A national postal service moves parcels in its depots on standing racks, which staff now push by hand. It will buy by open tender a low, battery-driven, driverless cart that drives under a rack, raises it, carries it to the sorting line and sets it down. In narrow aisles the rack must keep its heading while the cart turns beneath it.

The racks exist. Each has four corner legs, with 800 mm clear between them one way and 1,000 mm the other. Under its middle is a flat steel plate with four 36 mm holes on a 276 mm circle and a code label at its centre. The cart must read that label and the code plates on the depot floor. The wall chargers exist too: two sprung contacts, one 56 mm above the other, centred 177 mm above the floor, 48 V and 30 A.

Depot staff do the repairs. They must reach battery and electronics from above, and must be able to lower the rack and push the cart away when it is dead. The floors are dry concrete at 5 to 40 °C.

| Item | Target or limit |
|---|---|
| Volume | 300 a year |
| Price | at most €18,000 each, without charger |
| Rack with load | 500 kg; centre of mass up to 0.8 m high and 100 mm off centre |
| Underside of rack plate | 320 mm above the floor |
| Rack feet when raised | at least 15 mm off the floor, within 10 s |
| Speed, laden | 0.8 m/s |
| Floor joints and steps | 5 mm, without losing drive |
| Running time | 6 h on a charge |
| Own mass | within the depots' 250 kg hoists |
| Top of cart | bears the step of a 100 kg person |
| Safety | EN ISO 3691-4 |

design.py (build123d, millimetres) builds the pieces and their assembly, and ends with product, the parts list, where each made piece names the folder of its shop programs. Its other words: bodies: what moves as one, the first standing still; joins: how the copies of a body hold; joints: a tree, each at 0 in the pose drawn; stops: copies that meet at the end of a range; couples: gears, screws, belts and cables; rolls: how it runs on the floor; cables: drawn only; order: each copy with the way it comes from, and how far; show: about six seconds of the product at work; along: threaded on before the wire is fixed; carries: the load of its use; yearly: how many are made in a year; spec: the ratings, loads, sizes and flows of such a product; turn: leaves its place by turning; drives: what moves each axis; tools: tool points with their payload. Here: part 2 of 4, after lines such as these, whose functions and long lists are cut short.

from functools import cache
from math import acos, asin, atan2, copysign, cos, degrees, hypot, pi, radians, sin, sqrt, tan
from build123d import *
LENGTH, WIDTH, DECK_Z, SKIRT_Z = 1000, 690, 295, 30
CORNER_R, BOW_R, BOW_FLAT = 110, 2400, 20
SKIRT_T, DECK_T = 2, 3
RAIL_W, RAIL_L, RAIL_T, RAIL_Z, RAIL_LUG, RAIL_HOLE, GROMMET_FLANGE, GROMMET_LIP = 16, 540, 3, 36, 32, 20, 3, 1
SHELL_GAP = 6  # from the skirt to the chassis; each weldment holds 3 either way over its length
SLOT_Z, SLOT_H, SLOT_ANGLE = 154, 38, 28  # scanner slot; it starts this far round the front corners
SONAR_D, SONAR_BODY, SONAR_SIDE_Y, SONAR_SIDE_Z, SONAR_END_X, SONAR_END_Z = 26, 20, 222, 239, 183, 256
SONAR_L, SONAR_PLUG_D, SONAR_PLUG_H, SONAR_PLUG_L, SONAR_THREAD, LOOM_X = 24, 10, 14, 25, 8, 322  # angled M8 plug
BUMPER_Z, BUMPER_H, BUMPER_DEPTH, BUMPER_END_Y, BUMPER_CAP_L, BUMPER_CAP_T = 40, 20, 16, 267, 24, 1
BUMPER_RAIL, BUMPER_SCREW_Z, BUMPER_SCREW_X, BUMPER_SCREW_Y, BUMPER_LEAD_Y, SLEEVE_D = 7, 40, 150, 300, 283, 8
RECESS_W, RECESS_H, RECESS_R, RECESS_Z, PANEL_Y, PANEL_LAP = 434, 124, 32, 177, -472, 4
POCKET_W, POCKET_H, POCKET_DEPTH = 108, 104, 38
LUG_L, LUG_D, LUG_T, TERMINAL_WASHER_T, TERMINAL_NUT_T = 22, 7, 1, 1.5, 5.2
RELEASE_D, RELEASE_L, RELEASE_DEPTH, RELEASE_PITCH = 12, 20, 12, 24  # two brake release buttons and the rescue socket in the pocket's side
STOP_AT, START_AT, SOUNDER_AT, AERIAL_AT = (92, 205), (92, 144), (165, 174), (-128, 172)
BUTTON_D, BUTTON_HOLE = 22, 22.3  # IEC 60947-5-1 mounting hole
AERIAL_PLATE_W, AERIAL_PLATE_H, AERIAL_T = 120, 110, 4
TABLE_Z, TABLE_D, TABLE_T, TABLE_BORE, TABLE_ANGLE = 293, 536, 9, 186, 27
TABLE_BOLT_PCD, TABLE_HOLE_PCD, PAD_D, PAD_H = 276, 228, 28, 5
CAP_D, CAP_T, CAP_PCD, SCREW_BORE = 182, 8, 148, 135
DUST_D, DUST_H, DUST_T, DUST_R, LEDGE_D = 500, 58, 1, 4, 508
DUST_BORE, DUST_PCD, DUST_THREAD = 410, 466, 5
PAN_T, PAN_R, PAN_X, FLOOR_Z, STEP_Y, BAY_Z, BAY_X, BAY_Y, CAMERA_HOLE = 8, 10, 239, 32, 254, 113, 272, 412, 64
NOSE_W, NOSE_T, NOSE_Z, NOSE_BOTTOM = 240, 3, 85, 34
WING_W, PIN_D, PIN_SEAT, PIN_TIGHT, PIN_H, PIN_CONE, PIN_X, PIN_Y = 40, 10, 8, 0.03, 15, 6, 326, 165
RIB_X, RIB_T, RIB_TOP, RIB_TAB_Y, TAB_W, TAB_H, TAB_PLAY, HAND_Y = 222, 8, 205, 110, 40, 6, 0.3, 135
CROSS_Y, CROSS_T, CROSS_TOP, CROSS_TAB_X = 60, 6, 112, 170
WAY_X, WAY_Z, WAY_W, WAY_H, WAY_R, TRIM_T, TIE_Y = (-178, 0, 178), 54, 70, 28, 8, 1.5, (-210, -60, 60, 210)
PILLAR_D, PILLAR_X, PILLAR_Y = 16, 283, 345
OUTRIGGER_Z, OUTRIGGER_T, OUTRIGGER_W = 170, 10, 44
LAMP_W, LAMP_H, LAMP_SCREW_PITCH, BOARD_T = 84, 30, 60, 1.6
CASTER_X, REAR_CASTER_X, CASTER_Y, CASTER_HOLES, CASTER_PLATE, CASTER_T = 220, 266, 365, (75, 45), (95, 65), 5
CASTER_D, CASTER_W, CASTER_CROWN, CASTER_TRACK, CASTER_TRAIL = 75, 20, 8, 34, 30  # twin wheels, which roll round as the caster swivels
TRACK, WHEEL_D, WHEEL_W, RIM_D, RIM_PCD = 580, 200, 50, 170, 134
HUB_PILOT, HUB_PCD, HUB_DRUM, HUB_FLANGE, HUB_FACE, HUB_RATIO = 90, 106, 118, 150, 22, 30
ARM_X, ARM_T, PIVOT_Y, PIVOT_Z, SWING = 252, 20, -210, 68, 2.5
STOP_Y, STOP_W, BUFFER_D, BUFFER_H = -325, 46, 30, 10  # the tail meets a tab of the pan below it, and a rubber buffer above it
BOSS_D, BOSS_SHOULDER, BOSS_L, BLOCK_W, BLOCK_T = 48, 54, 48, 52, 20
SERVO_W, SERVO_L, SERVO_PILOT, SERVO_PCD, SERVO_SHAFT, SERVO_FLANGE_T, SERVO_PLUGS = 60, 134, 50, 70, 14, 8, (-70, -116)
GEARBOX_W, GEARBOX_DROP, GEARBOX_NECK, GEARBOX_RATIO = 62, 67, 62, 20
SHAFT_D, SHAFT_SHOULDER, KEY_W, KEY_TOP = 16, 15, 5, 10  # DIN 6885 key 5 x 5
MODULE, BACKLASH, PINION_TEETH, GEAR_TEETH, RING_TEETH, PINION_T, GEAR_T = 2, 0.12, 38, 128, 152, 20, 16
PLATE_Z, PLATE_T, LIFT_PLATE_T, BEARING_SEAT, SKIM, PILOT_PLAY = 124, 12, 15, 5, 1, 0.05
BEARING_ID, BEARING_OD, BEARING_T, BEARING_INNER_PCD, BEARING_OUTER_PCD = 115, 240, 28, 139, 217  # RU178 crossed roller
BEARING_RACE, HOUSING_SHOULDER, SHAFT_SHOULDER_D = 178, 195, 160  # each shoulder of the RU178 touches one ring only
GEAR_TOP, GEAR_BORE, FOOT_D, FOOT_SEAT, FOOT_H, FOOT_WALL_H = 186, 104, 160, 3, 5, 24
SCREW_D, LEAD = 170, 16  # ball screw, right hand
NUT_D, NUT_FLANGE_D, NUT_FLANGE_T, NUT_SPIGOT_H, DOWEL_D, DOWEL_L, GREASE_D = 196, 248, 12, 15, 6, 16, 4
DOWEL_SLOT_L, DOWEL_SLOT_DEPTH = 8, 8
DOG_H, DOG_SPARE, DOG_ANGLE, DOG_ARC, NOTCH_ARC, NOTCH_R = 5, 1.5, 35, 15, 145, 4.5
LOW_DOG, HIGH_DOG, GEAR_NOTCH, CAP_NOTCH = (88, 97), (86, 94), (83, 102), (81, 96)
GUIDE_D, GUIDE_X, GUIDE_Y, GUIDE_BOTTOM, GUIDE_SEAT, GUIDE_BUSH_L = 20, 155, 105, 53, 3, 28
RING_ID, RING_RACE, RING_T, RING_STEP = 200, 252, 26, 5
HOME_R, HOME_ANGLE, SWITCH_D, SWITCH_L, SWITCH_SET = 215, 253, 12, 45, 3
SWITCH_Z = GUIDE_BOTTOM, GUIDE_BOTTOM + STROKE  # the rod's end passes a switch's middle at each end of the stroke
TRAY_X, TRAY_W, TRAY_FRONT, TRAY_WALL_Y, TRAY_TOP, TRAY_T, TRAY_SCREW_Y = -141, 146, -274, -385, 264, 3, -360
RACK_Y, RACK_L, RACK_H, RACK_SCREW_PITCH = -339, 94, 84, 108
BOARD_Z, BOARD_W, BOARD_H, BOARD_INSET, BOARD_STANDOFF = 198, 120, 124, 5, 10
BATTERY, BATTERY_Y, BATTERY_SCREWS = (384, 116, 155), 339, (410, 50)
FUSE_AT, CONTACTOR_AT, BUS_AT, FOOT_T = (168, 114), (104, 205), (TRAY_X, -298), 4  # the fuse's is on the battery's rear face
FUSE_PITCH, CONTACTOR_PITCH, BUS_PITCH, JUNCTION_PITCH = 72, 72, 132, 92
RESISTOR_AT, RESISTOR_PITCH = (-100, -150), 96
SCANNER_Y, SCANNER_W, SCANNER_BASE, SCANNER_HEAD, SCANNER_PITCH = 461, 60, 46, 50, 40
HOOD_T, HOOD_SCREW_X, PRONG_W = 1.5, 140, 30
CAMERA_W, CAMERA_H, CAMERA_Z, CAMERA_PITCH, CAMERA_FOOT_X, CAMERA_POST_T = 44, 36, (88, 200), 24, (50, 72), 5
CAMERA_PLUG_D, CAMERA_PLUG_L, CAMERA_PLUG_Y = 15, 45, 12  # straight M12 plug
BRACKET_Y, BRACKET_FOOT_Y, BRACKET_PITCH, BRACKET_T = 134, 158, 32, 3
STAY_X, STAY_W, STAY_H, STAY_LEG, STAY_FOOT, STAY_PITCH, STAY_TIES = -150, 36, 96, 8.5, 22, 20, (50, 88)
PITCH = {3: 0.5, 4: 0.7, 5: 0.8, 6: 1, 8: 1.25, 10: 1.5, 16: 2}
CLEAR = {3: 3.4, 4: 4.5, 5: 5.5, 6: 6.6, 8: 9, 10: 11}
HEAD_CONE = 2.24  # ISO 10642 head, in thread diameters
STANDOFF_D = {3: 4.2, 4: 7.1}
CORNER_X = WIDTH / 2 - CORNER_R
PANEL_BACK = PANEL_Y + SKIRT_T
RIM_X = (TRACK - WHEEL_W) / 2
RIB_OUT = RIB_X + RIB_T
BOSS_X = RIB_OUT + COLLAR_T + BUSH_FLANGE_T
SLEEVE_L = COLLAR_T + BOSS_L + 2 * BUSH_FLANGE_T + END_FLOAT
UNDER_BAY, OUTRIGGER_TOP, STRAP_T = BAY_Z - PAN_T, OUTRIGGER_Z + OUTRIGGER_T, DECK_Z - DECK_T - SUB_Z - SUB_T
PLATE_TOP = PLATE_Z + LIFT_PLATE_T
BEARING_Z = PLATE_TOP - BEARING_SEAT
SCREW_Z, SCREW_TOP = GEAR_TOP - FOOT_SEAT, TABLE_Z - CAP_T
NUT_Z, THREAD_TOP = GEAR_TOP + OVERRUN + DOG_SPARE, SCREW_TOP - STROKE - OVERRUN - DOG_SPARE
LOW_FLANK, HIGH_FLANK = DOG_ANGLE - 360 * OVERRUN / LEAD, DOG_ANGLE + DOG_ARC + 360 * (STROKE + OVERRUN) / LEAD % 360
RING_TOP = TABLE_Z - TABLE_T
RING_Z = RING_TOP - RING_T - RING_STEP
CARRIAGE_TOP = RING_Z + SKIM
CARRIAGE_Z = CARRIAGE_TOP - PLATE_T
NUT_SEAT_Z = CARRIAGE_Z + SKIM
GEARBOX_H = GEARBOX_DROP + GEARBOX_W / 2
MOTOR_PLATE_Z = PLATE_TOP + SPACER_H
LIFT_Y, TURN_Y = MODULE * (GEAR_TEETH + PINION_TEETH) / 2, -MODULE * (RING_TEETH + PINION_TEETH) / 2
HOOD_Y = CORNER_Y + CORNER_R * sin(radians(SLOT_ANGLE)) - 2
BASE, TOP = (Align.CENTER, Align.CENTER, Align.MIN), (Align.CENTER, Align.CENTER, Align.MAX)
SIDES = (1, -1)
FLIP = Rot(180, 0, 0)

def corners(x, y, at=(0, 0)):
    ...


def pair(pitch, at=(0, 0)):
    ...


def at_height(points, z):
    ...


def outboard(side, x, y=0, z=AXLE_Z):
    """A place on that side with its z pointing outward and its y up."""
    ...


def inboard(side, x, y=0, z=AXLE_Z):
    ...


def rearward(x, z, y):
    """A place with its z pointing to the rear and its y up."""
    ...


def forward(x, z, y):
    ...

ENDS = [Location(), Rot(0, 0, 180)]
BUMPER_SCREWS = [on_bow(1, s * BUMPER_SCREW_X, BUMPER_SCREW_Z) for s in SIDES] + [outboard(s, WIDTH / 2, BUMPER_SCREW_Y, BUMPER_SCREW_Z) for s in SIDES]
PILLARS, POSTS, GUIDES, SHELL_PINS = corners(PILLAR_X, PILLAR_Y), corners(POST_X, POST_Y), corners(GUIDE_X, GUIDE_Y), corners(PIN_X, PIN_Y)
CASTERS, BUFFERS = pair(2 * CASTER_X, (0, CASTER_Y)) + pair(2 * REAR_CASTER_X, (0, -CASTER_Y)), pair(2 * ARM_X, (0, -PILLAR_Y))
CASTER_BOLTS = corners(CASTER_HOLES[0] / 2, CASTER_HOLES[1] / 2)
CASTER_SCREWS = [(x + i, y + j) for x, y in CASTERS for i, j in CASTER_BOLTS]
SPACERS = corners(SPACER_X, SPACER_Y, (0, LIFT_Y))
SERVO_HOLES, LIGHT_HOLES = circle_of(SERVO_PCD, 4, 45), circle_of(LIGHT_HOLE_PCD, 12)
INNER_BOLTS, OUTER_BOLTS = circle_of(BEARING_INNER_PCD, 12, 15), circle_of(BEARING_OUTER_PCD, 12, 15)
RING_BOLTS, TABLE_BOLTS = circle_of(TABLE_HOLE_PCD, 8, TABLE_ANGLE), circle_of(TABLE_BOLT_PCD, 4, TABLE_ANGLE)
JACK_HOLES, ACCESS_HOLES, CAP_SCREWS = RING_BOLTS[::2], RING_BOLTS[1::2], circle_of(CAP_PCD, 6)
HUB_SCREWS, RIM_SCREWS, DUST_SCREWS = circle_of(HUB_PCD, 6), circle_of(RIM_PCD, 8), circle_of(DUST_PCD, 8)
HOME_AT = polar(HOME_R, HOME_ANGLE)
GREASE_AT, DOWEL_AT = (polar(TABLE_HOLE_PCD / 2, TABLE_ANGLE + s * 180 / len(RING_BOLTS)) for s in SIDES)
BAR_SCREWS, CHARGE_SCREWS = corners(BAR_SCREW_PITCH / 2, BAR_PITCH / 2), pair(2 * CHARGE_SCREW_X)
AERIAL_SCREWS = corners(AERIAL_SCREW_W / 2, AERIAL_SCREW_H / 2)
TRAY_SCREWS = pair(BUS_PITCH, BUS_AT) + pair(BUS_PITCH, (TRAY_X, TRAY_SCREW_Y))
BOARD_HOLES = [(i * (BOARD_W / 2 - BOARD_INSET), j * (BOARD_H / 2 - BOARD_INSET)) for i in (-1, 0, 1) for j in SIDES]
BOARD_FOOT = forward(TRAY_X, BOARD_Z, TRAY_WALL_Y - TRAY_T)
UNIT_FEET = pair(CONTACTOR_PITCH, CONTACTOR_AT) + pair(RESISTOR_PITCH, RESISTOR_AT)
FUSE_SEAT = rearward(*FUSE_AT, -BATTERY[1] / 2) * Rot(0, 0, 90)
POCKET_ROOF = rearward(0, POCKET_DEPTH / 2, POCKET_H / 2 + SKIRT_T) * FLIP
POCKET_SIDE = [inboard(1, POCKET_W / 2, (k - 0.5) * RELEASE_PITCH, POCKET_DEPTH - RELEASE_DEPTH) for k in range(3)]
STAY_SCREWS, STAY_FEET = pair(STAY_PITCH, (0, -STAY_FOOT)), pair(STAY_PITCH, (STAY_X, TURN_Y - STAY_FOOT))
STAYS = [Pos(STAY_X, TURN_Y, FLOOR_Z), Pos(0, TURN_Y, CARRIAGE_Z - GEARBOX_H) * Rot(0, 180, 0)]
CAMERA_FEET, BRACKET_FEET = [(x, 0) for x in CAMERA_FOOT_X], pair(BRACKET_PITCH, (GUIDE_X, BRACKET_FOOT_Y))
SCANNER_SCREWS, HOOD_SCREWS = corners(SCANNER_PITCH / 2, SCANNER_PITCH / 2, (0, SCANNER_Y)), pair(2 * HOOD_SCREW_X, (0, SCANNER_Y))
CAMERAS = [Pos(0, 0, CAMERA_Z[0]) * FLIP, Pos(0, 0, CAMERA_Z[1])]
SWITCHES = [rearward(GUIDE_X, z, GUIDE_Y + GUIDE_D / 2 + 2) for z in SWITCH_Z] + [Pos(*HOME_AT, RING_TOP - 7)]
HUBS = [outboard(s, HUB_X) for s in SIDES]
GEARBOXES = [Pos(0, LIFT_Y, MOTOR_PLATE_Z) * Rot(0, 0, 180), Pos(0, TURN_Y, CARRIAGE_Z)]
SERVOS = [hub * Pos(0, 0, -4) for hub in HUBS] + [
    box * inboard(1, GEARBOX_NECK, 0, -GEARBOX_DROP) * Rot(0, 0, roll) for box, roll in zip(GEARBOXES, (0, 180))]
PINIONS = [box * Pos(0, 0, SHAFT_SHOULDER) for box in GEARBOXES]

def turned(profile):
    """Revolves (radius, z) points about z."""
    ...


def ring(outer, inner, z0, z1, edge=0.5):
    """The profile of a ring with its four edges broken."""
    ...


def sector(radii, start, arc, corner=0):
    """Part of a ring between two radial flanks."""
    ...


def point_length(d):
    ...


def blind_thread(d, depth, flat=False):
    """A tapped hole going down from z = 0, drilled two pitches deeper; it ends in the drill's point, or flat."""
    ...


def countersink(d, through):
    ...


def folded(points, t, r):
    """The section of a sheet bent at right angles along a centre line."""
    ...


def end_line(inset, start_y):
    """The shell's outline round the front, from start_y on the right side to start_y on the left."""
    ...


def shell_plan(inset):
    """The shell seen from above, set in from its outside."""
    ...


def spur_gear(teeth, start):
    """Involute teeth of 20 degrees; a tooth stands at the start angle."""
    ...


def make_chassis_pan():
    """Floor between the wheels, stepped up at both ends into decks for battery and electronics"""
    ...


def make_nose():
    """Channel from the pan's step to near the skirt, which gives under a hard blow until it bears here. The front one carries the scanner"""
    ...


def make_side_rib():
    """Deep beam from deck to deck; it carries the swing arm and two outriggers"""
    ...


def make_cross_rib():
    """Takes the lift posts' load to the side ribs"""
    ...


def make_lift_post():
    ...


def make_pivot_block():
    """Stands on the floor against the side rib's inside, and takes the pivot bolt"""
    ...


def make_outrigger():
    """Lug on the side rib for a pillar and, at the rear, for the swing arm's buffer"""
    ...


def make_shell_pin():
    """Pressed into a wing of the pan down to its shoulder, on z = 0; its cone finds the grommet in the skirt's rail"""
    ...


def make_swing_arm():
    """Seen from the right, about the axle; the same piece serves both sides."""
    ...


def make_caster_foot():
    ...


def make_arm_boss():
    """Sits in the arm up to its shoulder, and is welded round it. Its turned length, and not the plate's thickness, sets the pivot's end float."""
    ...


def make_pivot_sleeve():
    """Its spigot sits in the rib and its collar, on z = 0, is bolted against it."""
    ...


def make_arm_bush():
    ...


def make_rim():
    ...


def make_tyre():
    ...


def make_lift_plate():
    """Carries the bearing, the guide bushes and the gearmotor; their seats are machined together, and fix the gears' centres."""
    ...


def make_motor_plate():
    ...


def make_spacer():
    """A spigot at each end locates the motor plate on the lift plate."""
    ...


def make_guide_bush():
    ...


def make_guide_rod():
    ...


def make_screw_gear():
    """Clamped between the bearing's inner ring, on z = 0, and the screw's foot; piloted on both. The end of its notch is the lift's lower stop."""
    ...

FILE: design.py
def make_screw_cap():
    """The black centre ring: it turns with the screw and stays down. The end of a notch under its rim is the lift's upper stop."""
    with BuildPart() as cap:
        add(turned(ring(CAP_D, SCREW_BORE, 0, CAP_T)))
        with Locations(at_height(CAP_SCREWS, CAP_T)):
            add(countersink(4, CAP_T), mode=Mode.SUBTRACT)
        with BuildSketch():
            add(sector(CAP_NOTCH, HIGH_FLANK - NOTCH_ARC, NOTCH_ARC, NOTCH_R))
        extrude(amount=DOG_H, mode=Mode.SUBTRACT)
    return cap.part


def make_carriage():
    """Rides on the nut; four rods keep it from turning. It carries the slewing ring, which the nut's spigot centres, and the turning gearmotor."""
    with BuildPart() as carriage:
        with BuildSketch():
            Circle(NUT_FLANGE_D / 2 + 10)
            for way in SIDES:
                SlotCenterToCenter(2 * hypot(GUIDE_X, GUIDE_Y), 44, rotation=way * degrees(atan2(GUIDE_Y, GUIDE_X)))
            with Locations((0, TURN_Y + 25)):
                RectangleRounded(90, 130, 14)
            with Locations((HOME_AT[0] / 2, HOME_AT[1])):
                SlotCenterToCenter(-HOME_AT[0], 34)
            for points, d in (([(0, 0)], RING_ID), ([(0, TURN_Y)], SERVO_PILOT), (RING_BOLTS + GUIDES, CLEAR[8]), ([HOME_AT], SWITCH_D + 0.5),
                              ([DOWEL_AT], DOWEL_D), ([GREASE_AT], GREASE_D)):
                with Locations(points):
                    Circle(d / 2, mode=Mode.SUBTRACT)
        extrude(amount=PLATE_T)
        with Locations((0, 0, 0), (0, 0, PLATE_T - SKIM)):  # machined seats for the nut's flange and the slewing ring
            Cylinder(RING_RACE / 2, SKIM, align=BASE, mode=Mode.SUBTRACT)
        with Locations(GUIDES):
            Cylinder(GUIDE_D / 2, GUIDE_SEAT, align=BASE, mode=Mode.SUBTRACT)
        with Locations([Pos(x, y + TURN_Y, PLATE_T) for x, y in SERVO_HOLES]):
            add(countersink(5, PLATE_T), mode=Mode.SUBTRACT)
    return carriage.part


def make_pinion():
    with BuildPart() as pinion:
        with BuildSketch():
            add(spur_gear(PINION_TEETH, 90))
        extrude(amount=PINION_T)
        add(turned([(0, 0), (SHAFT_D / 2 + 0.5, 0), (SHAFT_D / 2, 0.5), (SHAFT_D / 2, PINION_T - 0.5), (SHAFT_D / 2 + 0.5, PINION_T), (0, PINION_T)]), mode=Mode.SUBTRACT)
        Box(KEY_TOP + 0.3, KEY_W, PINION_T, align=(Align.MIN, Align.CENTER, Align.MIN), mode=Mode.SUBTRACT)
    return pinion.part


# Table

def make_dust_skirt():
    """Spun pan, open downward, screwed under the table; its inside lies on z = 0."""
    with BuildPart() as skirt:
        with Locations((0, 0, DUST_T)):
            Cylinder(DUST_D / 2, DUST_H, align=TOP)
        fillet(skirt.edges().group_by(Axis.Z)[-1], DUST_R + DUST_T)
        offset(amount=-DUST_T, openings=skirt.faces().sort_by(Axis.Z)[0])
        for points, d in (([(0, 0)], DUST_BORE), (DUST_SCREWS, CLEAR[4]), ([HOME_AT], 5)):
            with Locations(points):
                Hole(d / 2)
    return skirt.part


def make_table():
    with BuildPart() as table:
        add(turned([(TABLE_BORE / 2, 0), (TABLE_D / 2, 0), (TABLE_D / 2, TABLE_T - 1), (TABLE_D / 2 - 1, TABLE_T),
                    (TABLE_BORE / 2 + 1, TABLE_T), (TABLE_BORE / 2, TABLE_T - 1)]))
        for points, d in ((TABLE_BOLTS + ACCESS_HOLES, 10.2), (JACK_HOLES, 8)):
            with Locations(points):
                Hole(d / 2)
        with Locations([Pos(*p) * FLIP for p in DUST_SCREWS]):
            add(blind_thread(4, DUST_THREAD), mode=Mode.SUBTRACT)
    return table.part


def make_table_bolt():
    """M10 with a wide flat head, which also locates the rack."""
    length, socket, hole = 26, 6, 5.9
    with BuildPart() as bolt:
        add(turned([(0, -length), (4, -length), (5, 1 - length), (5, 0), (PAD_D / 2, 0), (PAD_D / 2, PAD_H - 1), (PAD_D / 2 - 1, PAD_H),
                    (hole / 2, PAD_H), (hole / 2, PAD_H - 5), (0, PAD_H - 5 - point_length(hole))]))
        with BuildSketch(Plane.XY.offset(PAD_H)):
            RegularPolygon(socket / 2, 6, major_radius=False)
        extrude(amount=-4, mode=Mode.SUBTRACT)
    return bolt.part


# Brackets and boards

def make_camera_post():
    mid, foot = (CAMERA_W + CAMERA_POST_T) / 2, FLOOR_Z + CAMERA_POST_T / 2
    with BuildPart() as post:
        with BuildSketch(Plane.XZ):
            add(folded([(CAMERA_FOOT_X[1] + 10, foot), (mid, foot), (mid, CAMERA_Z[1] + 18)], CAMERA_POST_T, CAMERA_POST_T))
        extrude(amount=20, both=True)
        with Locations([Pos(x, 0, foot) for x in CAMERA_FOOT_X]):
            Cylinder(CLEAR[5] / 2, CAMERA_POST_T, mode=Mode.SUBTRACT)
        with Locations([outboard(1, mid, s * CAMERA_PITCH / 2, z) for z in CAMERA_Z for s in SIDES]):
            Cylinder(CLEAR[4] / 2, CAMERA_POST_T, mode=Mode.SUBTRACT)
    return post.part


def make_switch_bracket():
    """Holds the low and the high switch at the end of a guide rod; slots set their heights, nuts their gaps."""
    foot = FLOOR_Z + BRACKET_T / 2
    with BuildPart() as bracket:
        with BuildSketch(Plane.YZ):
            add(folded([(BRACKET_FOOT_Y + 10, foot), (BRACKET_Y, foot), (BRACKET_Y, SWITCH_Z[1] + 16)], BRACKET_T, BRACKET_T))
        extrude(amount=BRACKET_PITCH / 2 + 9, both=True)
        with Locations(at_height(pair(BRACKET_PITCH, (0, BRACKET_FOOT_Y)), foot)):
            Cylinder(CLEAR[5] / 2, BRACKET_T, mode=Mode.SUBTRACT)
        with BuildSketch(Plane(forward(0, 0, BRACKET_Y))):
            with Locations([(0, z) for z in SWITCH_Z]):
                SlotCenterToCenter(SWITCH_SET, SWITCH_D + 0.5, rotation=90)
        extrude(amount=BRACKET_T / 2, both=True, mode=Mode.SUBTRACT)
    return bracket.part


def make_cable_stay():
    """One stands on the floor and one hangs under the turning gearbox; the carriage's leads are tied to both and hang free between them."""
    with BuildPart() as stay:
        with BuildSketch(Plane.YZ):
            add(folded([(-STAY_FOOT - 8, BRACKET_T / 2), (-STAY_LEG, BRACKET_T / 2), (-STAY_LEG, STAY_H)], BRACKET_T, BRACKET_T))
        extrude(amount=STAY_W / 2, both=True)
        with Locations(STAY_SCREWS):
            Cylinder(CLEAR[5] / 2, BRACKET_T, align=BASE, mode=Mode.SUBTRACT)
        with Locations([forward(0, z, -STAY_LEG) for z in STAY_TIES]):
            Cylinder(6 / 2, BRACKET_T, mode=Mode.SUBTRACT)
    return stay.part


def make_electronics_tray():
    """The distribution block stands on its floor, and the control board on its wall."""
    floor, wall = BAY_Z + TRAY_T / 2, TRAY_WALL_Y - TRAY_T / 2
    with BuildPart() as tray:
        with BuildSketch(Plane.YZ.offset(TRAY_X)):
            add(folded([(TRAY_FRONT, floor), (wall, floor), (wall, TRAY_TOP)], TRAY_T, 4))
        extrude(amount=TRAY_W / 2, both=True)
        with Locations(at_height(TRAY_SCREWS, floor)):
            Cylinder(CLEAR[5] / 2, TRAY_T, mode=Mode.SUBTRACT)
        with Locations([BOARD_FOOT * Pos(*p) for p in BOARD_HOLES]):
            Cylinder(STANDOFF_D[3] / 2, TRAY_T, align=BASE, mode=Mode.SUBTRACT)
    return tray.part


def slot_liner(centre_line):
    """An angle across the front, trimmed just clear of the skirt."""
    with BuildPart() as liner:
        with BuildSketch(Plane.YZ):
            add(folded(centre_line, HOOD_T, HOOD_T))
        extrude(amount=CORNER_X + CORNER_R * cos(radians(SLOT_ANGLE)) - 12, both=True)
        with BuildSketch():
            add(shell_plan(SKIRT_T + SHELL_GAP))
        extrude(amount=DECK_Z, mode=Mode.INTERSECT)
    return liner.part


def make_scanner_shelf():
    """Floor and back of the scanner slot."""
    low, back = SLOT_Z - (SLOT_H + HOOD_T) / 2, HOOD_Y - HOOD_T / 2
    with BuildPart() as shelf:
        add(slot_liner([(LENGTH / 2, low), (back, low), (back, SLOT_Z + SLOT_H / 2 - HOOD_T)]))
        with BuildSketch(Plane.XY.offset(low)):
            with Locations((0, SCANNER_Y)):
                Circle(SCANNER_HEAD / 2 + 1)
            with Locations(HOOD_SCREWS):
                Circle(STANDOFF_D[4] / 2)
        extrude(amount=HOOD_T / 2, both=True, mode=Mode.SUBTRACT)
    return shelf.part


def make_scanner_roof():
    high, lap = SLOT_Z + (SLOT_H + HOOD_T) / 2, HOOD_Y - 1.5 * HOOD_T
    return slot_liner([(lap, SLOT_Z), (lap, high), (LENGTH / 2, high)])


def bare_board(width, height, holes):
    with BuildPart() as board:
        with BuildSketch():
            Rectangle(width, height)
            with Locations(holes):
                Circle(3.2 / 2, mode=Mode.SUBTRACT)
        extrude(amount=BOARD_T)
    return board.part


def make_control_board():
    return bare_board(BOARD_W, BOARD_H, BOARD_HOLES)


def make_lamp_board():
    return bare_board(LAMP_W, LAMP_H, pair(LAMP_SCREW_PITCH))


# Bought units, by their outsides

def make_servo():
    """Flange on z = 0, brake and encoder at the far end, two plugs on +y."""
    with BuildPart() as servo:
        with BuildSketch():
            RectangleRounded(SERVO_W, SERVO_W, 7)
            with Locations(SERVO_HOLES):
                Circle(CLEAR[5] / 2, mode=Mode.SUBTRACT)
        extrude(amount=-SERVO_FLANGE_T)
        with BuildSketch(Plane.XY.offset(-SERVO_FLANGE_T)):
            Rectangle(SERVO_W, SERVO_W)
            with Locations(corners(SERVO_W / 2, SERVO_W / 2)):
                RectangleRounded(22, 22, 5, mode=Mode.SUBTRACT)
        extrude(amount=SERVO_FLANGE_T - SERVO_L)
        for z in (-82, -108):  # joints of stator, brake and encoder cases
            with BuildSketch(Plane.XY.offset(z)):
                Rectangle(SERVO_W + 2, SERVO_W + 2)
                Rectangle(SERVO_W - 2, SERVO_W - 2, mode=Mode.SUBTRACT)
            extrude(amount=1, mode=Mode.SUBTRACT)
        Cylinder(SERVO_PILOT / 2 - 0.02, 3, align=BASE)
        with Locations([(0, SERVO_W / 2 + 5, z) for z in SERVO_PLUGS]):
            Box(18, 10, 15)
        add(rotor(0.05), mode=Mode.SUBTRACT)
    return servo.part


def rotor(play):
    shaft, magnets = SERVO_SHAFT / 2 + play, 16 + play
    return turned([(0, -100 - play), (shaft, -100 - play), (shaft, -70 - play), (magnets, -70 - play), (magnets, play - 18),
                   (shaft, play - 18), (shaft, 29), (shaft - 1, 30), (0, 30)])


def make_servo_rotor():
    with BuildPart() as shaft:
        add(rotor(0))
        with Locations((0, SERVO_SHAFT / 2, 18)):
            Box(KEY_W, 4, 20)
    return shaft.part


def input_shaft(length, play=0):
    """A gearbox's keyed input hub, measured from the servo's flange."""
    with BuildPart() as hub:
        add(turned([(0, 5 - play), (13 + play, 5 - play), (13 + play, 34 + play), (6 + play, 34 + play), (6 + play, length), (0, length)]))
        if not play:
            Cylinder(SERVO_SHAFT / 2, 31, align=BASE, mode=Mode.SUBTRACT)
            with Locations((0, SERVO_SHAFT / 2, 0)):
                Box(KEY_W, 4.4, 31, align=BASE, mode=Mode.SUBTRACT)
    return hub.part


def servo_seat(length):
    """The room for pilot, input hub and screws behind a gearbox's motor face."""
    with BuildPart() as seat:
        Cylinder(SERVO_PILOT / 2, 3.5, align=BASE)
        Cylinder(11, 6, align=BASE)
        add(input_shaft(length, 0.05))
        with Locations(SERVO_HOLES):
            Cylinder(5 / 2, 11, align=BASE)
    return seat.part


def make_hub_case():
    """The face that bears on the swing arm lies on z = 0."""
    with BuildPart() as case:
        add(turned([(0, -4), (HUB_PILOT / 2 - 0.5, -4), (HUB_PILOT / 2 - 0.02, -3.5), (HUB_PILOT / 2 - 0.02, 0), (60, 0), (60, 11), (44, 11),
                    (44, 26), (48, 26), (48, 44), (0, 44)]))
        with Locations(HUB_SCREWS):
            Cylinder(6 / 2, 11, align=BASE, mode=Mode.SUBTRACT)
        with Locations((0, 0, -4)):
            add(servo_seat(49), mode=Mode.SUBTRACT)
    return case.part


def make_hub_output():
    drum = HUB_DRUM / 2 - 0.02
    with BuildPart() as output:
        add(turned([(44.05, 12), (HUB_FLANGE / 2, 12), (HUB_FLANGE / 2, HUB_FACE), (drum, HUB_FACE), (drum, 54), (drum - 2, 56), (0, 56),
                    (0, 45), (48.05, 45), (48.05, 25.95), (44.05, 25.95)]))
        with Locations(RIM_SCREWS):
            Hole(6 / 2)
    return output.part


def output_shaft(play):
    r = 11 + play
    return turned([(0, -GEARBOX_DROP - play), (r, -GEARBOX_DROP - play), (r, -30 - play), (r + 9, -30 - play), (r + 9, play - 14), (r, play - 14), (r, SHAFT_SHOULDER), (0, SHAFT_SHOULDER)])


def make_gearbox_case():
    """Output flange on z = 0; the servo comes from +x."""
    neck = inboard(1, GEARBOX_NECK, 0, -GEARBOX_DROP)
    with BuildPart() as case:
        with BuildSketch():
            RectangleRounded(GEARBOX_W, GEARBOX_W, 6)
        extrude(amount=-12)
        Cylinder(GEARBOX_W / 2 - 1, GEARBOX_DROP, align=TOP)
        with BuildSketch(Plane.XY.offset(-GEARBOX_DROP)):
            RectangleRounded(GEARBOX_W, GEARBOX_W, 4)
        extrude(amount=GEARBOX_W / 2, both=True)
        with BuildSketch(Plane(neck)):
            RectangleRounded(SERVO_W, SERVO_W, 7)
        extrude(amount=14)
        with Locations(neck):
            Cylinder(26, GEARBOX_NECK - 20, align=BASE)
            add(servo_seat(GEARBOX_NECK - 11), mode=Mode.SUBTRACT)
        Cylinder(SERVO_PILOT / 2 - 0.02, 5, align=BASE)
        with Locations(SERVO_HOLES):
            Cylinder(5 / 2, 11, align=TOP, mode=Mode.SUBTRACT)
        with Locations(at_height(STAY_SCREWS, -GEARBOX_H)):
            Cylinder(5 / 2, 9, align=BASE, mode=Mode.SUBTRACT)
        add(output_shaft(0.05), mode=Mode.SUBTRACT)
    return case.part

def make_gearbox_output():
    end = SHAFT_SHOULDER + PINION_T - 0.5
    with BuildPart() as shaft:
        add(output_shaft(0))
        Cylinder(SHAFT_D / 2 - 0.01, end, align=BASE)
        chamfer(shaft.edges().group_by(Axis.Z)[-1], 0.5)
        with Locations((KEY_TOP - KEY_W / 2, 0, SHAFT_SHOULDER + 1)):
            Box(KEY_W, KEY_W - 0.02, PINION_T - 3, align=BASE)
        with Locations((0, 0, end)):
            Cylinder(6 / 2, 16, align=TOP, mode=Mode.SUBTRACT)
    return shaft.part


def make_hollow_screw():
    height, foot, crest, bore = SCREW_TOP - SCREW_Z, (FOOT_D - 0.04) / 2, SCREW_D / 2, SCREW_BORE / 2
    with BuildPart() as screw:
        add(turned([(BEARING_ID / 2, 0), (foot - 0.5, 0), (foot, 0.5), (foot, FOOT_H), (crest, FOOT_H), (crest, height - 1), (crest - 1, height),
                    (bore, height), (bore, FOOT_WALL_H), (BEARING_ID / 2, FOOT_WALL_H)]))
        with Locations([Pos(*p) * FLIP for p in INNER_BOLTS]):
            add(blind_thread(8, 16), mode=Mode.SUBTRACT)
        with Locations(at_height(CAP_SCREWS, height)):
            add(blind_thread(4, 10), mode=Mode.SUBTRACT)
    return screw.part


def make_lift_nut():
    """The flange's seat lies on z = 0. A wiper closes each end of the ball track, which a port in the flange feeds with grease; a stop dog stands on each end face."""
    low, track, top = NUT_Z - NUT_SEAT_Z, THREAD_TOP - NUT_SEAT_Z, NUT_SPIGOT_H
    bore, body, flange, pilot = SCREW_D / 2 + 0.05, NUT_D / 2, NUT_FLANGE_D / 2, (RING_ID - PILOT_PLAY) / 2
    with BuildPart() as nut:
        add(turned([(bore + 1, low), (body - 1, low), (body, low + 1), (body, -NUT_FLANGE_T), (flange, -NUT_FLANGE_T), (flange, 0), (pilot, 0),
                    (pilot, top - 1), (pilot - 1, top), (TABLE_BORE / 2, top), (TABLE_BORE / 2, track), (bore, track), (bore, low + 1)]))
        for z, radii, way in ((low, LOW_DOG, -1), (track, HIGH_DOG, 1)):
            with BuildSketch(Plane.XY.offset(z)):
                add(sector(radii, DOG_ANGLE, DOG_ARC))
            extrude(amount=way * DOG_H)
        for points, d, depth in ((RING_BOLTS, 8, NUT_FLANGE_T), ([GREASE_AT], GREASE_D, 8)):
            with Locations(points):
                Cylinder(d / 2, depth, align=TOP, mode=Mode.SUBTRACT)
        with BuildSketch():  # the spigot centres and the dowel only clocks, so its slot runs along the radius; the floor keeps it in
            with Locations(DOWEL_AT):
                SlotOverall(DOWEL_SLOT_L, DOWEL_D + 0.1, rotation=degrees(atan2(DOWEL_AT[1], DOWEL_AT[0])))
        extrude(amount=-DOWEL_SLOT_DEPTH, mode=Mode.SUBTRACT)
    return nut.part


def bearing_ring(profile, bolts=(), flipped=False):
    """A bearing ring with counterbored M8 bolt holes."""
    with BuildPart() as race:
        add(turned(profile))
        top = max(z for _, z in profile)
        with Locations([Pos(*p) * FLIP if flipped else Pos(*p, top) for p in bolts]):
            CounterBoreHole(CLEAR[8] / 2, 14 / 2, 9)
    return race.part


def race_line(r, z0, z1):
    """The raceway between two rings, from z0 to z1."""
    mid = (z0 + z1) / 2
    return [(r, z0), (r, mid - 4), (r + 4, mid), (r, mid + 4), (r, z1)]


def make_bearing_inner():
    return bearing_ring([(BEARING_ID / 2, BEARING_T), (BEARING_ID / 2, 0), *race_line(BEARING_RACE / 2, 0, BEARING_T)], INNER_BOLTS, True)


def make_bearing_outer():
    return bearing_ring([(BEARING_OD / 2, BEARING_T), (BEARING_OD / 2, 1.5), (BEARING_OD / 2 - 1.5, 0), *race_line(BEARING_RACE / 2 + 0.05, 0, BEARING_T)], OUTER_BOLTS)


def make_slewing_inner():
    """Grease for the lift nut passes down through it."""
    with BuildPart() as inner:
        add(bearing_ring([(RING_ID / 2, RING_T), (RING_ID / 2, 1), (RING_ID / 2 + 1, 0), *race_line(RING_RACE / 2 - 1, 0, RING_T)], RING_BOLTS))
        with Locations(Pos(*GREASE_AT, RING_T)):
            CounterBoreHole(GREASE_D / 2, 6 / 2, 8)
    return inner.part


def make_grease_nipple():
    with BuildPart() as nipple:
        with BuildSketch():
            RegularPolygon(7 / 2, 6, major_radius=False)
        extrude(amount=3)
        Cylinder(6 / 2, 6, align=TOP)
        add(turned([(0, 1), (2.5, 3), (0, 3)]), mode=Mode.SUBTRACT)
    return nipple.part


def make_slewing_outer():
    with BuildPart() as outer:
        with BuildSketch(Plane.XY.offset(RING_STEP)):
            add(spur_gear(RING_TEETH, 180 / RING_TEETH))
            with Locations(TABLE_BOLTS):
                Circle(10 / 2, mode=Mode.SUBTRACT)
        extrude(amount=RING_T)
        add(turned([(0, RING_T + 2 * RING_STEP), (0, 0), *race_line(RING_RACE / 2 - 0.95, 0, RING_T), (RING_RACE / 2 - 0.95, RING_T + 2 * RING_STEP)]), mode=Mode.SUBTRACT)
    return outer.part


def make_caster_plate():
    with BuildPart() as plate:
        with BuildSketch(Plane.XY.offset(UNDER_BAY)):
            RectangleRounded(*CASTER_PLATE, 8)
            with Locations(CASTER_BOLTS):
                Circle(CLEAR[8] / 2, mode=Mode.SUBTRACT)
        extrude(amount=-CASTER_T)
        add(king_pin(0))
    return plate.part


def king_pin(play):
    top = UNDER_BAY - CASTER_T
    return turned([(0, top), (20 + play, top), (20 + play, top - 5 + play), (24 + play, top - 5 + play), (24 + play, top - 11 - play), (0, top - 11 - play)])


def make_caster_fork():
    """One leg between the two wheels."""
    axle, crown, half = CASTER_D / 2, CASTER_D + 5, (CASTER_TRACK + CASTER_W) / 2 + 1
    with BuildPart() as fork:
        with Locations((0, 0, crown)):
            Cylinder(32, UNDER_BAY - CASTER_T - 1 - crown, align=BASE)
        with BuildSketch(Plane.YZ):
            Polygon((-CASTER_TRAIL - 14, axle), (-CASTER_TRAIL + 14, axle), (24, crown), (-28, crown), align=None)
            with Locations((-CASTER_TRAIL, axle)):
                Circle(14)
        extrude(amount=(CASTER_TRACK - CASTER_W) / 2 - 1, both=True)
        with Locations(outboard(1, 0, -CASTER_TRAIL, axle)):
            add(turned([(0, -half - 2), (10, -half - 2), (10, -half), (6, -half), (6, half), (10, half), (10, half + 2), (0, half + 2)]))
        add(king_pin(0.05), mode=Mode.SUBTRACT)
    return fork.part


def make_caster_wheel():
    with BuildPart() as wheel:
        Cylinder(CASTER_D / 2, CASTER_W)
        fillet(wheel.edges().filter_by(GeomType.CIRCLE), CASTER_CROWN)
        Cylinder(12, CASTER_W + 1.9)
        Hole(6.03)
    return wheel.part


def make_bumper():
    """Rubber switch strip on its carrier rail, with a cap at each end."""
    with BuildPart() as bumper:
        with BuildSketch(Plane((WIDTH / 2, BUMPER_END_Y, BUMPER_Z), x_dir=(1, 0, 0), z_dir=(0, -1, 0))) as section:
            Rectangle(BUMPER_DEPTH, BUMPER_H, align=(Align.MIN, Align.CENTER))
            fillet(section.vertices().group_by(Axis.X)[-1], 8)
        sweep(path=end_line(0, BUMPER_END_Y).moved(Pos(0, 0, BUMPER_Z)))
        for side in SIDES:
            with BuildSketch(Plane((side * WIDTH / 2, BUMPER_END_Y - BUMPER_CAP_T, BUMPER_Z), x_dir=(side, 0, 0), z_dir=(0, 1, 0))) as cap:
                Rectangle(BUMPER_DEPTH + BUMPER_CAP_T, BUMPER_H + 2 * BUMPER_CAP_T, align=(Align.MIN, Align.CENTER))
                fillet(cap.vertices().group_by(Axis.X)[-1], 6)
            extrude(amount=BUMPER_CAP_L)
        with Locations(BUMPER_SCREWS):
            Cylinder(4 / 2, 2 * BUMPER_RAIL, mode=Mode.SUBTRACT)
    return bumper.part


def make_arm_buffer():
    """Its base lies on z = 0, and its M8 stud points down."""
    r = BUFFER_D / 2
    return turned([(0, -OUTRIGGER_T), (3.3, -OUTRIGGER_T), (4, 0.7 - OUTRIGGER_T), (4, 0), (r, 0), (r, BUFFER_H - 2), (r - 2, BUFFER_H), (0, BUFFER_H)])


def make_rail_grommet():
    """Its flange lies under the rail, on z = 0, and takes the pin's push; its coned lip snaps through."""
    bore, hole, flange, t = PIN_D / 2, RAIL_HOLE / 2, RAIL_HOLE / 2 + GROMMET_FLANGE, TRIM_T
    return turned([(bore + 1, -t), (flange, -t), (flange, 0), (hole, 0), (hole, RAIL_T), (hole + GROMMET_LIP, RAIL_T), (hole - 0.5, RAIL_T + 2 * t),
                   (bore, RAIL_T + 2 * t), (bore, 1 - t)])


def make_lead_sleeve():
    """Lines the skirt's hole behind a bumper; its flange lies on z = 0."""
    return turned([(2.1, -SKIRT_T), (SLEEVE_D / 2, -SKIRT_T), (SLEEVE_D / 2, 0), (6, 0), (6, 1.5), (2.1, 1.5)])


def make_lug():
    """Ring terminal with its barrel along x."""
    with BuildPart() as lug:
        with BuildSketch():
            SlotCenterPoint((5, 0), (0, 0), 11)
            Circle(6.4 / 2, mode=Mode.SUBTRACT)
        extrude(amount=LUG_T)
        with Locations(outboard(1, LUG_L, 0, LUG_D / 2 + 0.2)):
            Cylinder(LUG_D / 2, LUG_L / 2, align=TOP)
    return lug.part


def make_grommet():
    with BuildPart() as grommet:
        for grow, half, mode in ((TRIM_T, CROSS_T / 2 + TRIM_T, Mode.ADD), (-TRIM_T, CROSS_T, Mode.SUBTRACT)):
            with BuildSketch():
                RectangleRounded(WAY_W + 2 * grow, WAY_H + 2 * grow, WAY_R + grow)
            extrude(amount=half, both=True, mode=mode)
        with BuildSketch():
            Rectangle(2 * WAY_W, 2 * WAY_H)
            RectangleRounded(WAY_W, WAY_H, WAY_R, mode=Mode.SUBTRACT)
        extrude(amount=CROSS_T / 2, both=True, mode=Mode.SUBTRACT)
    return grommet.part


def make_sonar():
    """A ring groove parts the bezel from the diaphragm; the socket is in the back."""
    socket, body, bezel = SONAR_THREAD / 2, SONAR_BODY / 2, SONAR_D / 2
    return turned([(0, 7 - SONAR_L), (socket, 7 - SONAR_L), (socket, -SONAR_L), (body, -SONAR_L), (body, 0), (bezel, 0), (bezel, 1.5), (bezel - 1.5, 3),
                   (9, 3), (9, 2.4), (8.2, 2.4), (8.2, 3), (0, 3)])


def make_sonar_plug():
    """It bears on the sonar's back at z = 0, and its lead leaves along x."""
    r = SONAR_PLUG_D / 2
    with BuildPart() as plug:
        add(turned([(0, -SONAR_PLUG_H - r), (r, -SONAR_PLUG_H - r), (r, 0), (SONAR_THREAD / 2, 0), (SONAR_THREAD / 2, 6), (0, 6)]))
        with Locations(outboard(1, 0, 0, -SONAR_PLUG_H)):
            Cylinder(r - 1, SONAR_PLUG_L, align=BASE)
    return plug.part


def ring_nut(d):
    with BuildPart() as nut:
        with BuildSketch():
            RegularPolygon(d / 2 + 3, 12)
            Circle(d / 2, mode=Mode.SUBTRACT)
        extrude(amount=-5)
    return nut.part


def button_body(bezel_d, bezel_h, stem):
    with BuildPart() as body:
        add(turned([(0, -44), (10, -44), (10, -16), (BUTTON_D / 2, -16), (BUTTON_D / 2, 0), (bezel_d / 2, 0), (bezel_d / 2, bezel_h - 1), (bezel_d / 2 - 1, bezel_h), (0, bezel_h)]))
        add(turned(ring(bezel_d + 2, bezel_d - 2, 4, 5, 0.2)), mode=Mode.SUBTRACT)  # joint of base ring and bezel
        with Locations((0, 0, bezel_h)):
            Cylinder(stem / 2, 6, align=TOP, mode=Mode.SUBTRACT)
    return body.part


def make_release_button():
    r = RELEASE_D / 2
    return turned([(0, -RELEASE_L), (r, -RELEASE_L), (r, 0), (r + 1, 0), (r + 1, 0.5), (r, 1), (0, 1)])


def make_rescue_socket():
    with BuildPart() as socket:
        add(make_release_button())
        add(turned([(1.25, -9), (2.9, -9), (2.9, 1), (1.25, 1)]), mode=Mode.SUBTRACT)
    return socket.part


def make_stop_mushroom():
    with BuildPart() as mushroom:
        add(turned([(0, 5), (8, 5), (8, 17), (16, 18), (16, 28), (0, 29)]))
        fillet(mushroom.edges().filter_by(GeomType.CIRCLE).sort_by(Axis.Z)[-1], 4)
    return mushroom.part


def make_sounder():
    with BuildPart() as sounder:
        Cylinder(42, 15, align=BASE)
        fillet(sounder.edges().group_by(Axis.Z)[-1], 4)
        Cylinder(BUTTON_D / 2, 22, align=TOP)
    return sounder.part


def make_radio():
    with BuildPart() as radio:
        with BuildSketch():
            RectangleRounded(AERIAL_PLATE_W, AERIAL_PLATE_H, 6)
        extrude(amount=-24)
        Box(56, 20, 12, align=BASE)  # aerial
        with Locations(AERIAL_SCREWS):
            Cylinder(4 / 2, 12, align=TOP, mode=Mode.SUBTRACT)
    return radio.part


def rack_unit(width, sockets, fins=0):
    """A case that stands on two ears in the rear hatch, with a row of sockets on top."""
    with BuildPart() as unit:
        Box(width, RACK_L, RACK_H - 8, align=BASE)
        fillet(unit.edges().filter_by(Axis.Z), 2)
        with BuildSketch():
            RectangleRounded(width - 10, RACK_SCREW_PITCH + 10, 3)
            with Locations([(0, s * RACK_SCREW_PITCH / 2) for s in SIDES]):
                Circle(CLEAR[4] / 2, mode=Mode.SUBTRACT)
        extrude(amount=FOOT_T)
        with Locations(at_height(sockets, RACK_H)):
            Box(14, 12, 8, align=TOP)
        for k in range(fins):
            with Locations((width / 2, 10 * k - 5 * (fins - 1))):
                Box(8, 5, RACK_H, align=BASE, mode=Mode.SUBTRACT)
    return unit.part


def floor_unit(size, pitch, terminals, d=12, fuses=0):
    """A case with two feet; a socket or terminal hood ends at each terminal's place."""
    with BuildPart() as unit:
        Box(*size, align=BASE)
        fillet(unit.edges().filter_by(Axis.Z), 3)
        with BuildSketch():
            SlotCenterToCenter(pitch, 14)
            with Locations(pair(pitch)):
                Circle(CLEAR[5] / 2, mode=Mode.SUBTRACT)
        extrude(amount=FOOT_T)
        with Locations(terminals):
            Cylinder(d / 2, TERMINAL_H, align=TOP)
        for k in range(fuses):
            with Locations((20 * k - 10 * (fuses - 1), -size[1] / 4, size[2])):
                Box(6, 19, 8, align=BASE)
    return unit.part


TERMINAL_H = 6
FUSE = (48, 32, 28), FUSE_PITCH, [inboard(1, -24 - TERMINAL_H, y, 18) for y in (-8, 8)]  # it bolts on the battery's plus pole
CONTACTOR = (56, 44, 46), CONTACTOR_PITCH, at_height([(20, 6), (-20, 6), (0, -12)], 46 + TERMINAL_H)
BUS = (116, 48, 28), BUS_PITCH, at_height([(14 * k - 49, 15) for k in range(8)], 28 + TERMINAL_H) + [forward(21, 14, 24 + TERMINAL_H)]
RESISTOR = (80, 44, 30), RESISTOR_PITCH, at_height([(-20, 0)], 30 + TERMINAL_H)
JUNCTION = (78, 30, 16), JUNCTION_PITCH, at_height([(12 * k - 30, y) for y in (-7, 7) for k in range(6)], 16 + TERMINAL_H) + [
    forward(12 * k - 16, 8, 15 + TERMINAL_H) for k in range(5)]
SCANNER_SOCKETS = [outboard(s, SCANNER_W / 2 + TERMINAL_H, 0, z) for s, z in ((1, 35), (-1, 35), (-1, 17))]  # Ethernet, outputs, field selection
BATTERY_PLUGS = (138, -155, -180, -130)  # minus, two charging poles, management bus with on-off input
BATTERY_PLUG_Z, BATTERY_PLUG_L = 102, 8


def make_battery():
    with BuildPart() as battery:
        with Locations((0, 0, FOOT_T / 2)):
            Box(*BATTERY, align=BASE)
        fillet(battery.edges().filter_by(Axis.Z), 6)
        with BuildSketch():  # two feet keep the case off the deck
            with Locations(pair(BATTERY_SCREWS[0] - 10)):
                RectangleRounded(28, BATTERY_SCREWS[1] + 24, 4)
            with Locations(corners(BATTERY_SCREWS[0] / 2, BATTERY_SCREWS[1] / 2)):
                Circle(CLEAR[6] / 2, mode=Mode.SUBTRACT)
        extrude(amount=FOOT_T)
        with Locations([rearward(x, BATTERY_PLUG_Z, -BATTERY[1] / 2) for x in BATTERY_PLUGS]):
            Cylinder(9, BATTERY_PLUG_L, align=BASE)
        with Locations([FUSE_SEAT * Pos(*p) for p in pair(FUSE_PITCH)]):
            Cylinder(5 / 2, 10, align=TOP, mode=Mode.SUBTRACT)
        with Locations([(s * BATTERY[0] / 2, 0, BATTERY[2] - 35) for s in SIDES]):  # grips
            Box(30, 80, 24, mode=Mode.SUBTRACT)
    return battery.part


def make_scanner():
    with BuildPart() as scanner:
        with BuildSketch():
            RectangleRounded(SCANNER_W, SCANNER_W, 6)
        extrude(amount=SCANNER_BASE)
        Cylinder(SCANNER_HEAD / 2, SLOT_Z + SLOT_H / 2 - 2 - NOSE_Z, align=BASE)
        chamfer(scanner.edges().group_by(Axis.Z)[-1], 3)
        with Locations(SCANNER_SOCKETS):
            Cylinder(6, TERMINAL_H, align=TOP)
        with Locations([(x, y - SCANNER_Y) for x, y in SCANNER_SCREWS]):
            Cylinder(4 / 2, 10, align=BASE, mode=Mode.SUBTRACT)
    return scanner.part


def make_camera():
    """It looks along z, and is drawn with the plug in its back."""
    with BuildPart() as camera:
        Box(CAMERA_W, CAMERA_W, CAMERA_H)
        fillet(camera.edges().filter_by(Axis.Z), 3)
        Cylinder(14, 30, align=BASE)
        with Locations((0, 0, 30)):
            Cylinder(10, 2, align=TOP, mode=Mode.SUBTRACT)
        with Locations((0, CAMERA_PLUG_Y, -CAMERA_H / 2)):
            Cylinder(CAMERA_PLUG_D / 2, CAMERA_PLUG_L, align=TOP)
        with Locations([inboard(1, CAMERA_W / 2, s * CAMERA_PITCH / 2, 0) for s in SIDES]):
            Cylinder(4 / 2, 8, align=BASE, mode=Mode.SUBTRACT)
    return camera.part


def rod(d, z0, z1):
    return turned([(0, z0), (d / 2, z0), (d / 2, z1), (0, z1)])


def washer(bore, d, t):
    return turned([(bore / 2, 0), (d / 2, 0), (d / 2, t), (bore / 2, t)])


# Standard fasteners

def fastener(d, length, head, key):
    """A shank below z = 0 with a head profile and a hexagon socket."""
    tip, top = 0.6 * PITCH[d], max(z for _, z in head)
    with BuildPart() as screw:
        add(turned([(0, -length), (d / 2 - tip, -length), (d / 2, tip - length), *head, (0, top)]))
        with BuildSketch(Plane.XY.offset(top)):
            RegularPolygon(key / 2, 6, major_radius=False)
        extrude(amount=-0.4 * d, mode=Mode.SUBTRACT)
    return screw.part


@cache
def cap_screw(d, length):
    r, key = {3: (2.75, 2.5), 4: (3.5, 3), 5: (4.25, 4), 6: (5, 5), 8: (6.5, 6), 10: (8, 8), 16: (12, 14)}[d]
    return fastener(d, length, [(d / 2, 0), (r, 0), (r, 0.9 * d), (r - 0.1 * d, d)], key)


SMALL_KEY = {3: 2, 4: 2.5, 5: 3, 6: 4, 8: 4}


@cache
def button_screw(d, length):
    r, h = {3: 2.85, 4: 3.8, 5: 4.75, 6: 5.25}[d], 0.55 * d
    return fastener(d, length, [(d / 2, 0), (r, 0), (r, 0.15 * h), (0.9 * r, 0.4 * h), (0.7 * r, 0.75 * h), (0.5 * r, h)], SMALL_KEY[d])


@cache
def countersunk_screw(d, length):
    r = HEAD_CONE * d / 2
    return fastener(d, length, [(d / 2, d / 2 - r), (r, 0)], SMALL_KEY[d])


def set_screw(d, length):
    return fastener(d, length, [(d / 2, 0)], SMALL_KEY[d])


@cache
def hex_nut(d, flats, height):
    with BuildPart() as nut:
        with BuildSketch():
            RegularPolygon(flats / 2, 6, major_radius=False)
            Circle(d / 2, mode=Mode.SUBTRACT)
        extrude(amount=height)
    return nut.part


def lock_nut(d, flats, height):
    """With a collar for its nylon ring."""
    with BuildPart() as nut:
        add(hex_nut(d, flats, height))
        add(turned([(d / 2, height), (0.47 * flats, height), (0.4 * flats, height + 0.3 * d), (d / 2, height + 0.3 * d)]))
    return nut.part


def dowel(d, length):
    r, edge = d / 2, d / 10
    return turned([(0, 0), (r - edge, 0), (r, edge), (r, length - edge), (r - edge, length), (0, length)])


def standoff(d, length):
    return washer(d, STANDOFF_D[d], length)


def copies(piece, places):
    return [place * piece for place in places]


PANEL = [rearward(*at, PANEL_Y) for at in (STOP_AT, START_AT, SOUNDER_AT)]
STOP_BUTTON = PANEL[0] * Pos(0, 0, 1)
POCKET = rearward(0, RECESS_Z, PANEL_BACK + POCKET_DEPTH)
AERIAL = rearward(*AERIAL_AT, PANEL_BACK + AERIAL_T)
JUNCTION_SEAT = POCKET * POCKET_ROOF
*RELEASES, RESCUE = (POCKET * place for place in POCKET_SIDE)  # wheels, lift; socket
JUNCTION_STUDS = [JUNCTION_SEAT * Pos(*p) for p in pair(JUNCTION_PITCH)]
TERMINALS = [POCKET * Pos(*p) * FLIP for p in BAR_SCREWS]
LUGS = [p * Pos(0, 0, TERMINAL_WASHER_T + TERMINAL_NUT_T) * Rot(0, 0, 180) for p in TERMINALS[2:]]
BATTERY_SEAT, BUS_SEAT = Pos(0, BATTERY_Y, BAY_Z), Pos(*BUS_AT, BAY_Z + TRAY_T)
CASTER_WHEELS = [outboard(1, x + s * CASTER_TRACK / 2, y - CASTER_TRAIL, CASTER_D / 2) for x, y in CASTERS for s in SIDES]
PIVOTS = [outboard(s, RIB_OUT, PIVOT_Y, PIVOT_Z) for s in SIDES]
BOSSES = [outboard(s, BOSS_X, PIVOT_Y, PIVOT_Z) for s in SIDES]
SWITCH_NUTS = [place(GUIDE_X, z, BRACKET_Y + way * BRACKET_T / 2) for z in SWITCH_Z for place, way in ((rearward, -1), (forward, 1))]
SWITCH_NUTS += [Pos(*HOME_AT, CARRIAGE_TOP), Pos(*HOME_AT, CARRIAGE_Z) * FLIP, *[p * Pos(0, 0, -SKIRT_T) * FLIP for p in (*RELEASES, RESCUE)]]

if __name__ == "__main__":
    assembly = Compound(children=[
        Location() * make_chassis_pan(),  # Chassis pan-1
        *copies(make_side_rib(), [Pos(s * (RIB_X + RIB_T / 2), 0) for s in SIDES]),  # Side rib
        *copies(make_cross_rib(), [Pos(0, s * (CROSS_Y + CROSS_T / 2)) for s in SIDES]),  # Cross rib
        *copies(make_grommet(), [forward(x, WAY_Z, s * (CROSS_Y + CROSS_T / 2)) for s in SIDES for x in WAY_X]),  # Grommet
        *copies(make_lift_post(), at_height(POSTS, FLOOR_Z)),  # Lift post
        *copies(make_pivot_block(), [inboard(s, RIB_X, PIVOT_Y, PIVOT_Z) for s in SIDES]),  # Pivot block
        *copies(make_outrigger(), [Pos(x, y, OUTRIGGER_Z) * Rot(0, 0, 0 if x > 0 else 180) for x, y in corners(ARM_X, PILLAR_Y)]),  # Outrigger
        *copies(make_nose(), ENDS),  # Nose
        *copies(make_shell_pin(), at_height(SHELL_PINS, FLOOR_Z)),  # Shell pin
        *copies(make_caster_plate(), at_height(CASTERS, 0)),  # Caster plate
        *copies(make_caster_fork(), at_height(CASTERS, 0)),  # Caster fork
        *copies(make_caster_wheel(), CASTER_WHEELS),  # Caster wheel
        *copies(cap_screw(8, 12), [p * FLIP for p in at_height(CASTER_SCREWS, UNDER_BAY - CASTER_T)]),  # Caster screw

        *copies(make_swing_arm(), [outboard(1, s * ARM_X) for s in SIDES]),  # Swing arm
        *copies(make_caster_foot(), at_height(CASTERS[2:], UNDER_BAY)),  # Caster foot
        *copies(make_arm_boss(), BOSSES),  # Arm boss
        *copies(make_arm_bush(), [boss * end for boss in BOSSES for end in (Pos(0, 0, BOSS_L), FLIP)]),  # Arm bush
        *copies(make_pivot_sleeve(), PIVOTS),  # Pivot sleeve
        *copies(washer(17, 50, 3), [p * Pos(0, 0, SLEEVE_L) for p in PIVOTS]),  # Pivot washer
        *copies(cap_screw(16, 90), [p * Pos(0, 0, SLEEVE_L + 3) for p in PIVOTS]),  # Pivot bolt
        *copies(make_hub_case(), HUBS),  # Hub gearbox
        *copies(make_hub_output(), HUBS),  # Hub output
        *copies(input_shaft(48), SERVOS[:2]),  # Hub input
        *copies(cap_screw(6, 30), [hub * Pos(*p, -ARM_T) * FLIP for hub in HUBS for p in HUB_SCREWS]),  # Hub screw
        *copies(make_rim(), [outboard(s, RIM_X) for s in SIDES]),  # Rim
        *copies(make_tyre(), [outboard(s, RIM_X) for s in SIDES]),  # Tyre
        *copies(cap_screw(6, 35), [outboard(s, RIM_X + WHEEL_W - 6) * Pos(*p) for s in SIDES for p in RIM_SCREWS]),  # Rim screw
        *copies(make_arm_buffer(), [p * FLIP for p in at_height(BUFFERS, OUTRIGGER_Z)]),  # Arm buffer
        *copies(make_servo(), SERVOS),  # Servo
        *copies(make_servo_rotor(), SERVOS),  # Servo rotor
        *copies(cap_screw(5, 16), [servo * Pos(*p, -SERVO_FLANGE_T) * FLIP for servo in SERVOS for p in SERVO_HOLES]),  # Servo screw

        Pos(0, 0, PLATE_Z) * make_lift_plate(),  # Lift plate-1
        *copies(cap_screw(10, 35), at_height(POSTS, PLATE_TOP)),  # Post screw
        *copies(make_guide_bush(), at_height(GUIDES, PLATE_TOP)),  # Guide bush
        Pos(0, 0, BEARING_Z) * make_bearing_outer(),  # Bearing outer-1
        Pos(0, 0, BEARING_Z) * make_bearing_inner(),  # Bearing inner-1
        *copies(cap_screw(8, 30), at_height(OUTER_BOLTS, BEARING_Z + BEARING_T - 9)),  # Bearing screw
        Pos(0, 0, BEARING_Z + BEARING_T) * make_screw_gear(),  # Screw gear-1
        Pos(0, 0, SCREW_Z) * make_hollow_screw(),  # Hollow screw-1
        *copies(cap_screw(8, 50), [p * FLIP for p in at_height(INNER_BOLTS, BEARING_Z + 9)]),  # Foot screw
        Pos(0, 0, SCREW_TOP) * make_screw_cap(),  # Screw cap-1
        *copies(countersunk_screw(4, 16), at_height(CAP_SCREWS, TABLE_Z)),  # Cap screw
        *copies(make_spacer(), at_height(SPACERS, PLATE_TOP)),  # Spacer

        Pos(0, LIFT_Y, MOTOR_PLATE_Z) * make_motor_plate(),  # Motor plate-1
        *copies(cap_screw(8, 40), at_height(SPACERS, MOTOR_PLATE_Z + PLATE_T)),  # Spacer screw
        *copies(make_gearbox_case(), GEARBOXES),  # Gearbox
        *copies(make_gearbox_output(), GEARBOXES),  # Gearbox output
        *copies(input_shaft(GEARBOX_NECK - 12), SERVOS[2:]),  # Gearbox input
        *copies(countersunk_screw(5, 20), [box * Pos(*p, PLATE_T) for box in GEARBOXES for p in SERVO_HOLES]),  # Gearbox screw
        *copies(make_pinion(), PINIONS),  # Pinion
        *copies(washer(6.6, 22, 2), [p * Pos(0, 0, PINION_T) for p in PINIONS]),  # Pinion washer
        *copies(button_screw(6, 12), [p * Pos(0, 0, PINION_T + 2) for p in PINIONS]),  # Pinion screw
        Pos(0, 0, NUT_SEAT_Z) * make_lift_nut(),  # Lift nut-1
        Pos(0, 0, CARRIAGE_Z) * make_carriage(),  # Carriage-1
        Pos(*DOWEL_AT, RING_Z - DOWEL_L - 0.5) * dowel(DOWEL_D, DOWEL_L),  # Nut dowel-1
        *copies(make_guide_rod(), at_height(GUIDES, GUIDE_BOTTOM)),  # Guide rod
        *copies(cap_screw(8, 25), at_height(GUIDES, CARRIAGE_TOP)),  # Rod screw
        Pos(0, 0, RING_Z) * make_slewing_inner(),  # Slewing inner-1
        Pos(0, 0, RING_Z) * make_slewing_outer(),  # Slewing outer-1
        *copies(cap_screw(8, 40), at_height(RING_BOLTS, RING_Z + RING_T - 9)),  # Ring screw
        Pos(*GREASE_AT, RING_Z + RING_T) * make_grease_nipple(),  # Grease nipple-1
        Pos(0, 0, RING_TOP - DUST_T) * make_dust_skirt(),  # Dust skirt-1
        *copies(button_screw(4, 5), [p * FLIP for p in at_height(DUST_SCREWS, RING_TOP - DUST_T)]),  # Dust screw
        Pos(*HOME_AT, RING_TOP) * FLIP * rod(5, 0, 6),  # Home stud-1
        Pos(0, 0, TABLE_Z - TABLE_T) * make_table(),  # Table-1
        *copies(make_table_bolt(), at_height(TABLE_BOLTS, TABLE_Z)),  # Table bolt
        *copies(set_screw(8, 8), at_height(JACK_HOLES, TABLE_Z)),  # Table plug

        Pos(GUIDE_X, 0) * make_switch_bracket(),  # Switch bracket-1
        *copies(rod(SWITCH_D, -SWITCH_L, 0), SWITCHES),  # Proximity switch
        *copies(hex_nut(SWITCH_D, 17, 4), SWITCH_NUTS),  # Switch nut
        Location() * make_camera_post(),  # Camera post-1
        *copies(make_camera(), CAMERAS),  # Camera
        *copies(button_screw(4, 12), [outboard(1, CAMERA_W / 2 + CAMERA_POST_T, s * CAMERA_PITCH / 2, z) for z in CAMERA_Z for s in SIDES]),  # Camera screw
        *copies(make_cable_stay(), STAYS),  # Cable stay
        *copies(cap_screw(5, 10), at_height(BRACKET_FEET, FLOOR_Z + BRACKET_T) + [s * Pos(*p, BRACKET_T) for s in STAYS for p in STAY_SCREWS]),  # Bracket screw
        BATTERY_SEAT * FUSE_SEAT * floor_unit(*FUSE),  # Main fuse-1
        Pos(*CONTACTOR_AT, FLOOR_Z) * floor_unit(*CONTACTOR),  # Contactor-1
        BUS_SEAT * floor_unit(*BUS, fuses=5),  # Distribution block-1
        Pos(*RESISTOR_AT, FLOOR_Z) * floor_unit(*RESISTOR),  # Brake resistor-1
        *copies(cap_screw(5, 12), at_height(UNIT_FEET, FLOOR_Z + FOOT_T) + at_height(CAMERA_FEET, FLOOR_Z + CAMERA_POST_T)),  # Unit screw
        BATTERY_SEAT * make_battery(),  # Battery-1
        *copies(cap_screw(5, 12), [BATTERY_SEAT * FUSE_SEAT * Pos(*p, FOOT_T) for p in pair(FUSE_PITCH)]),  # Fuse screw
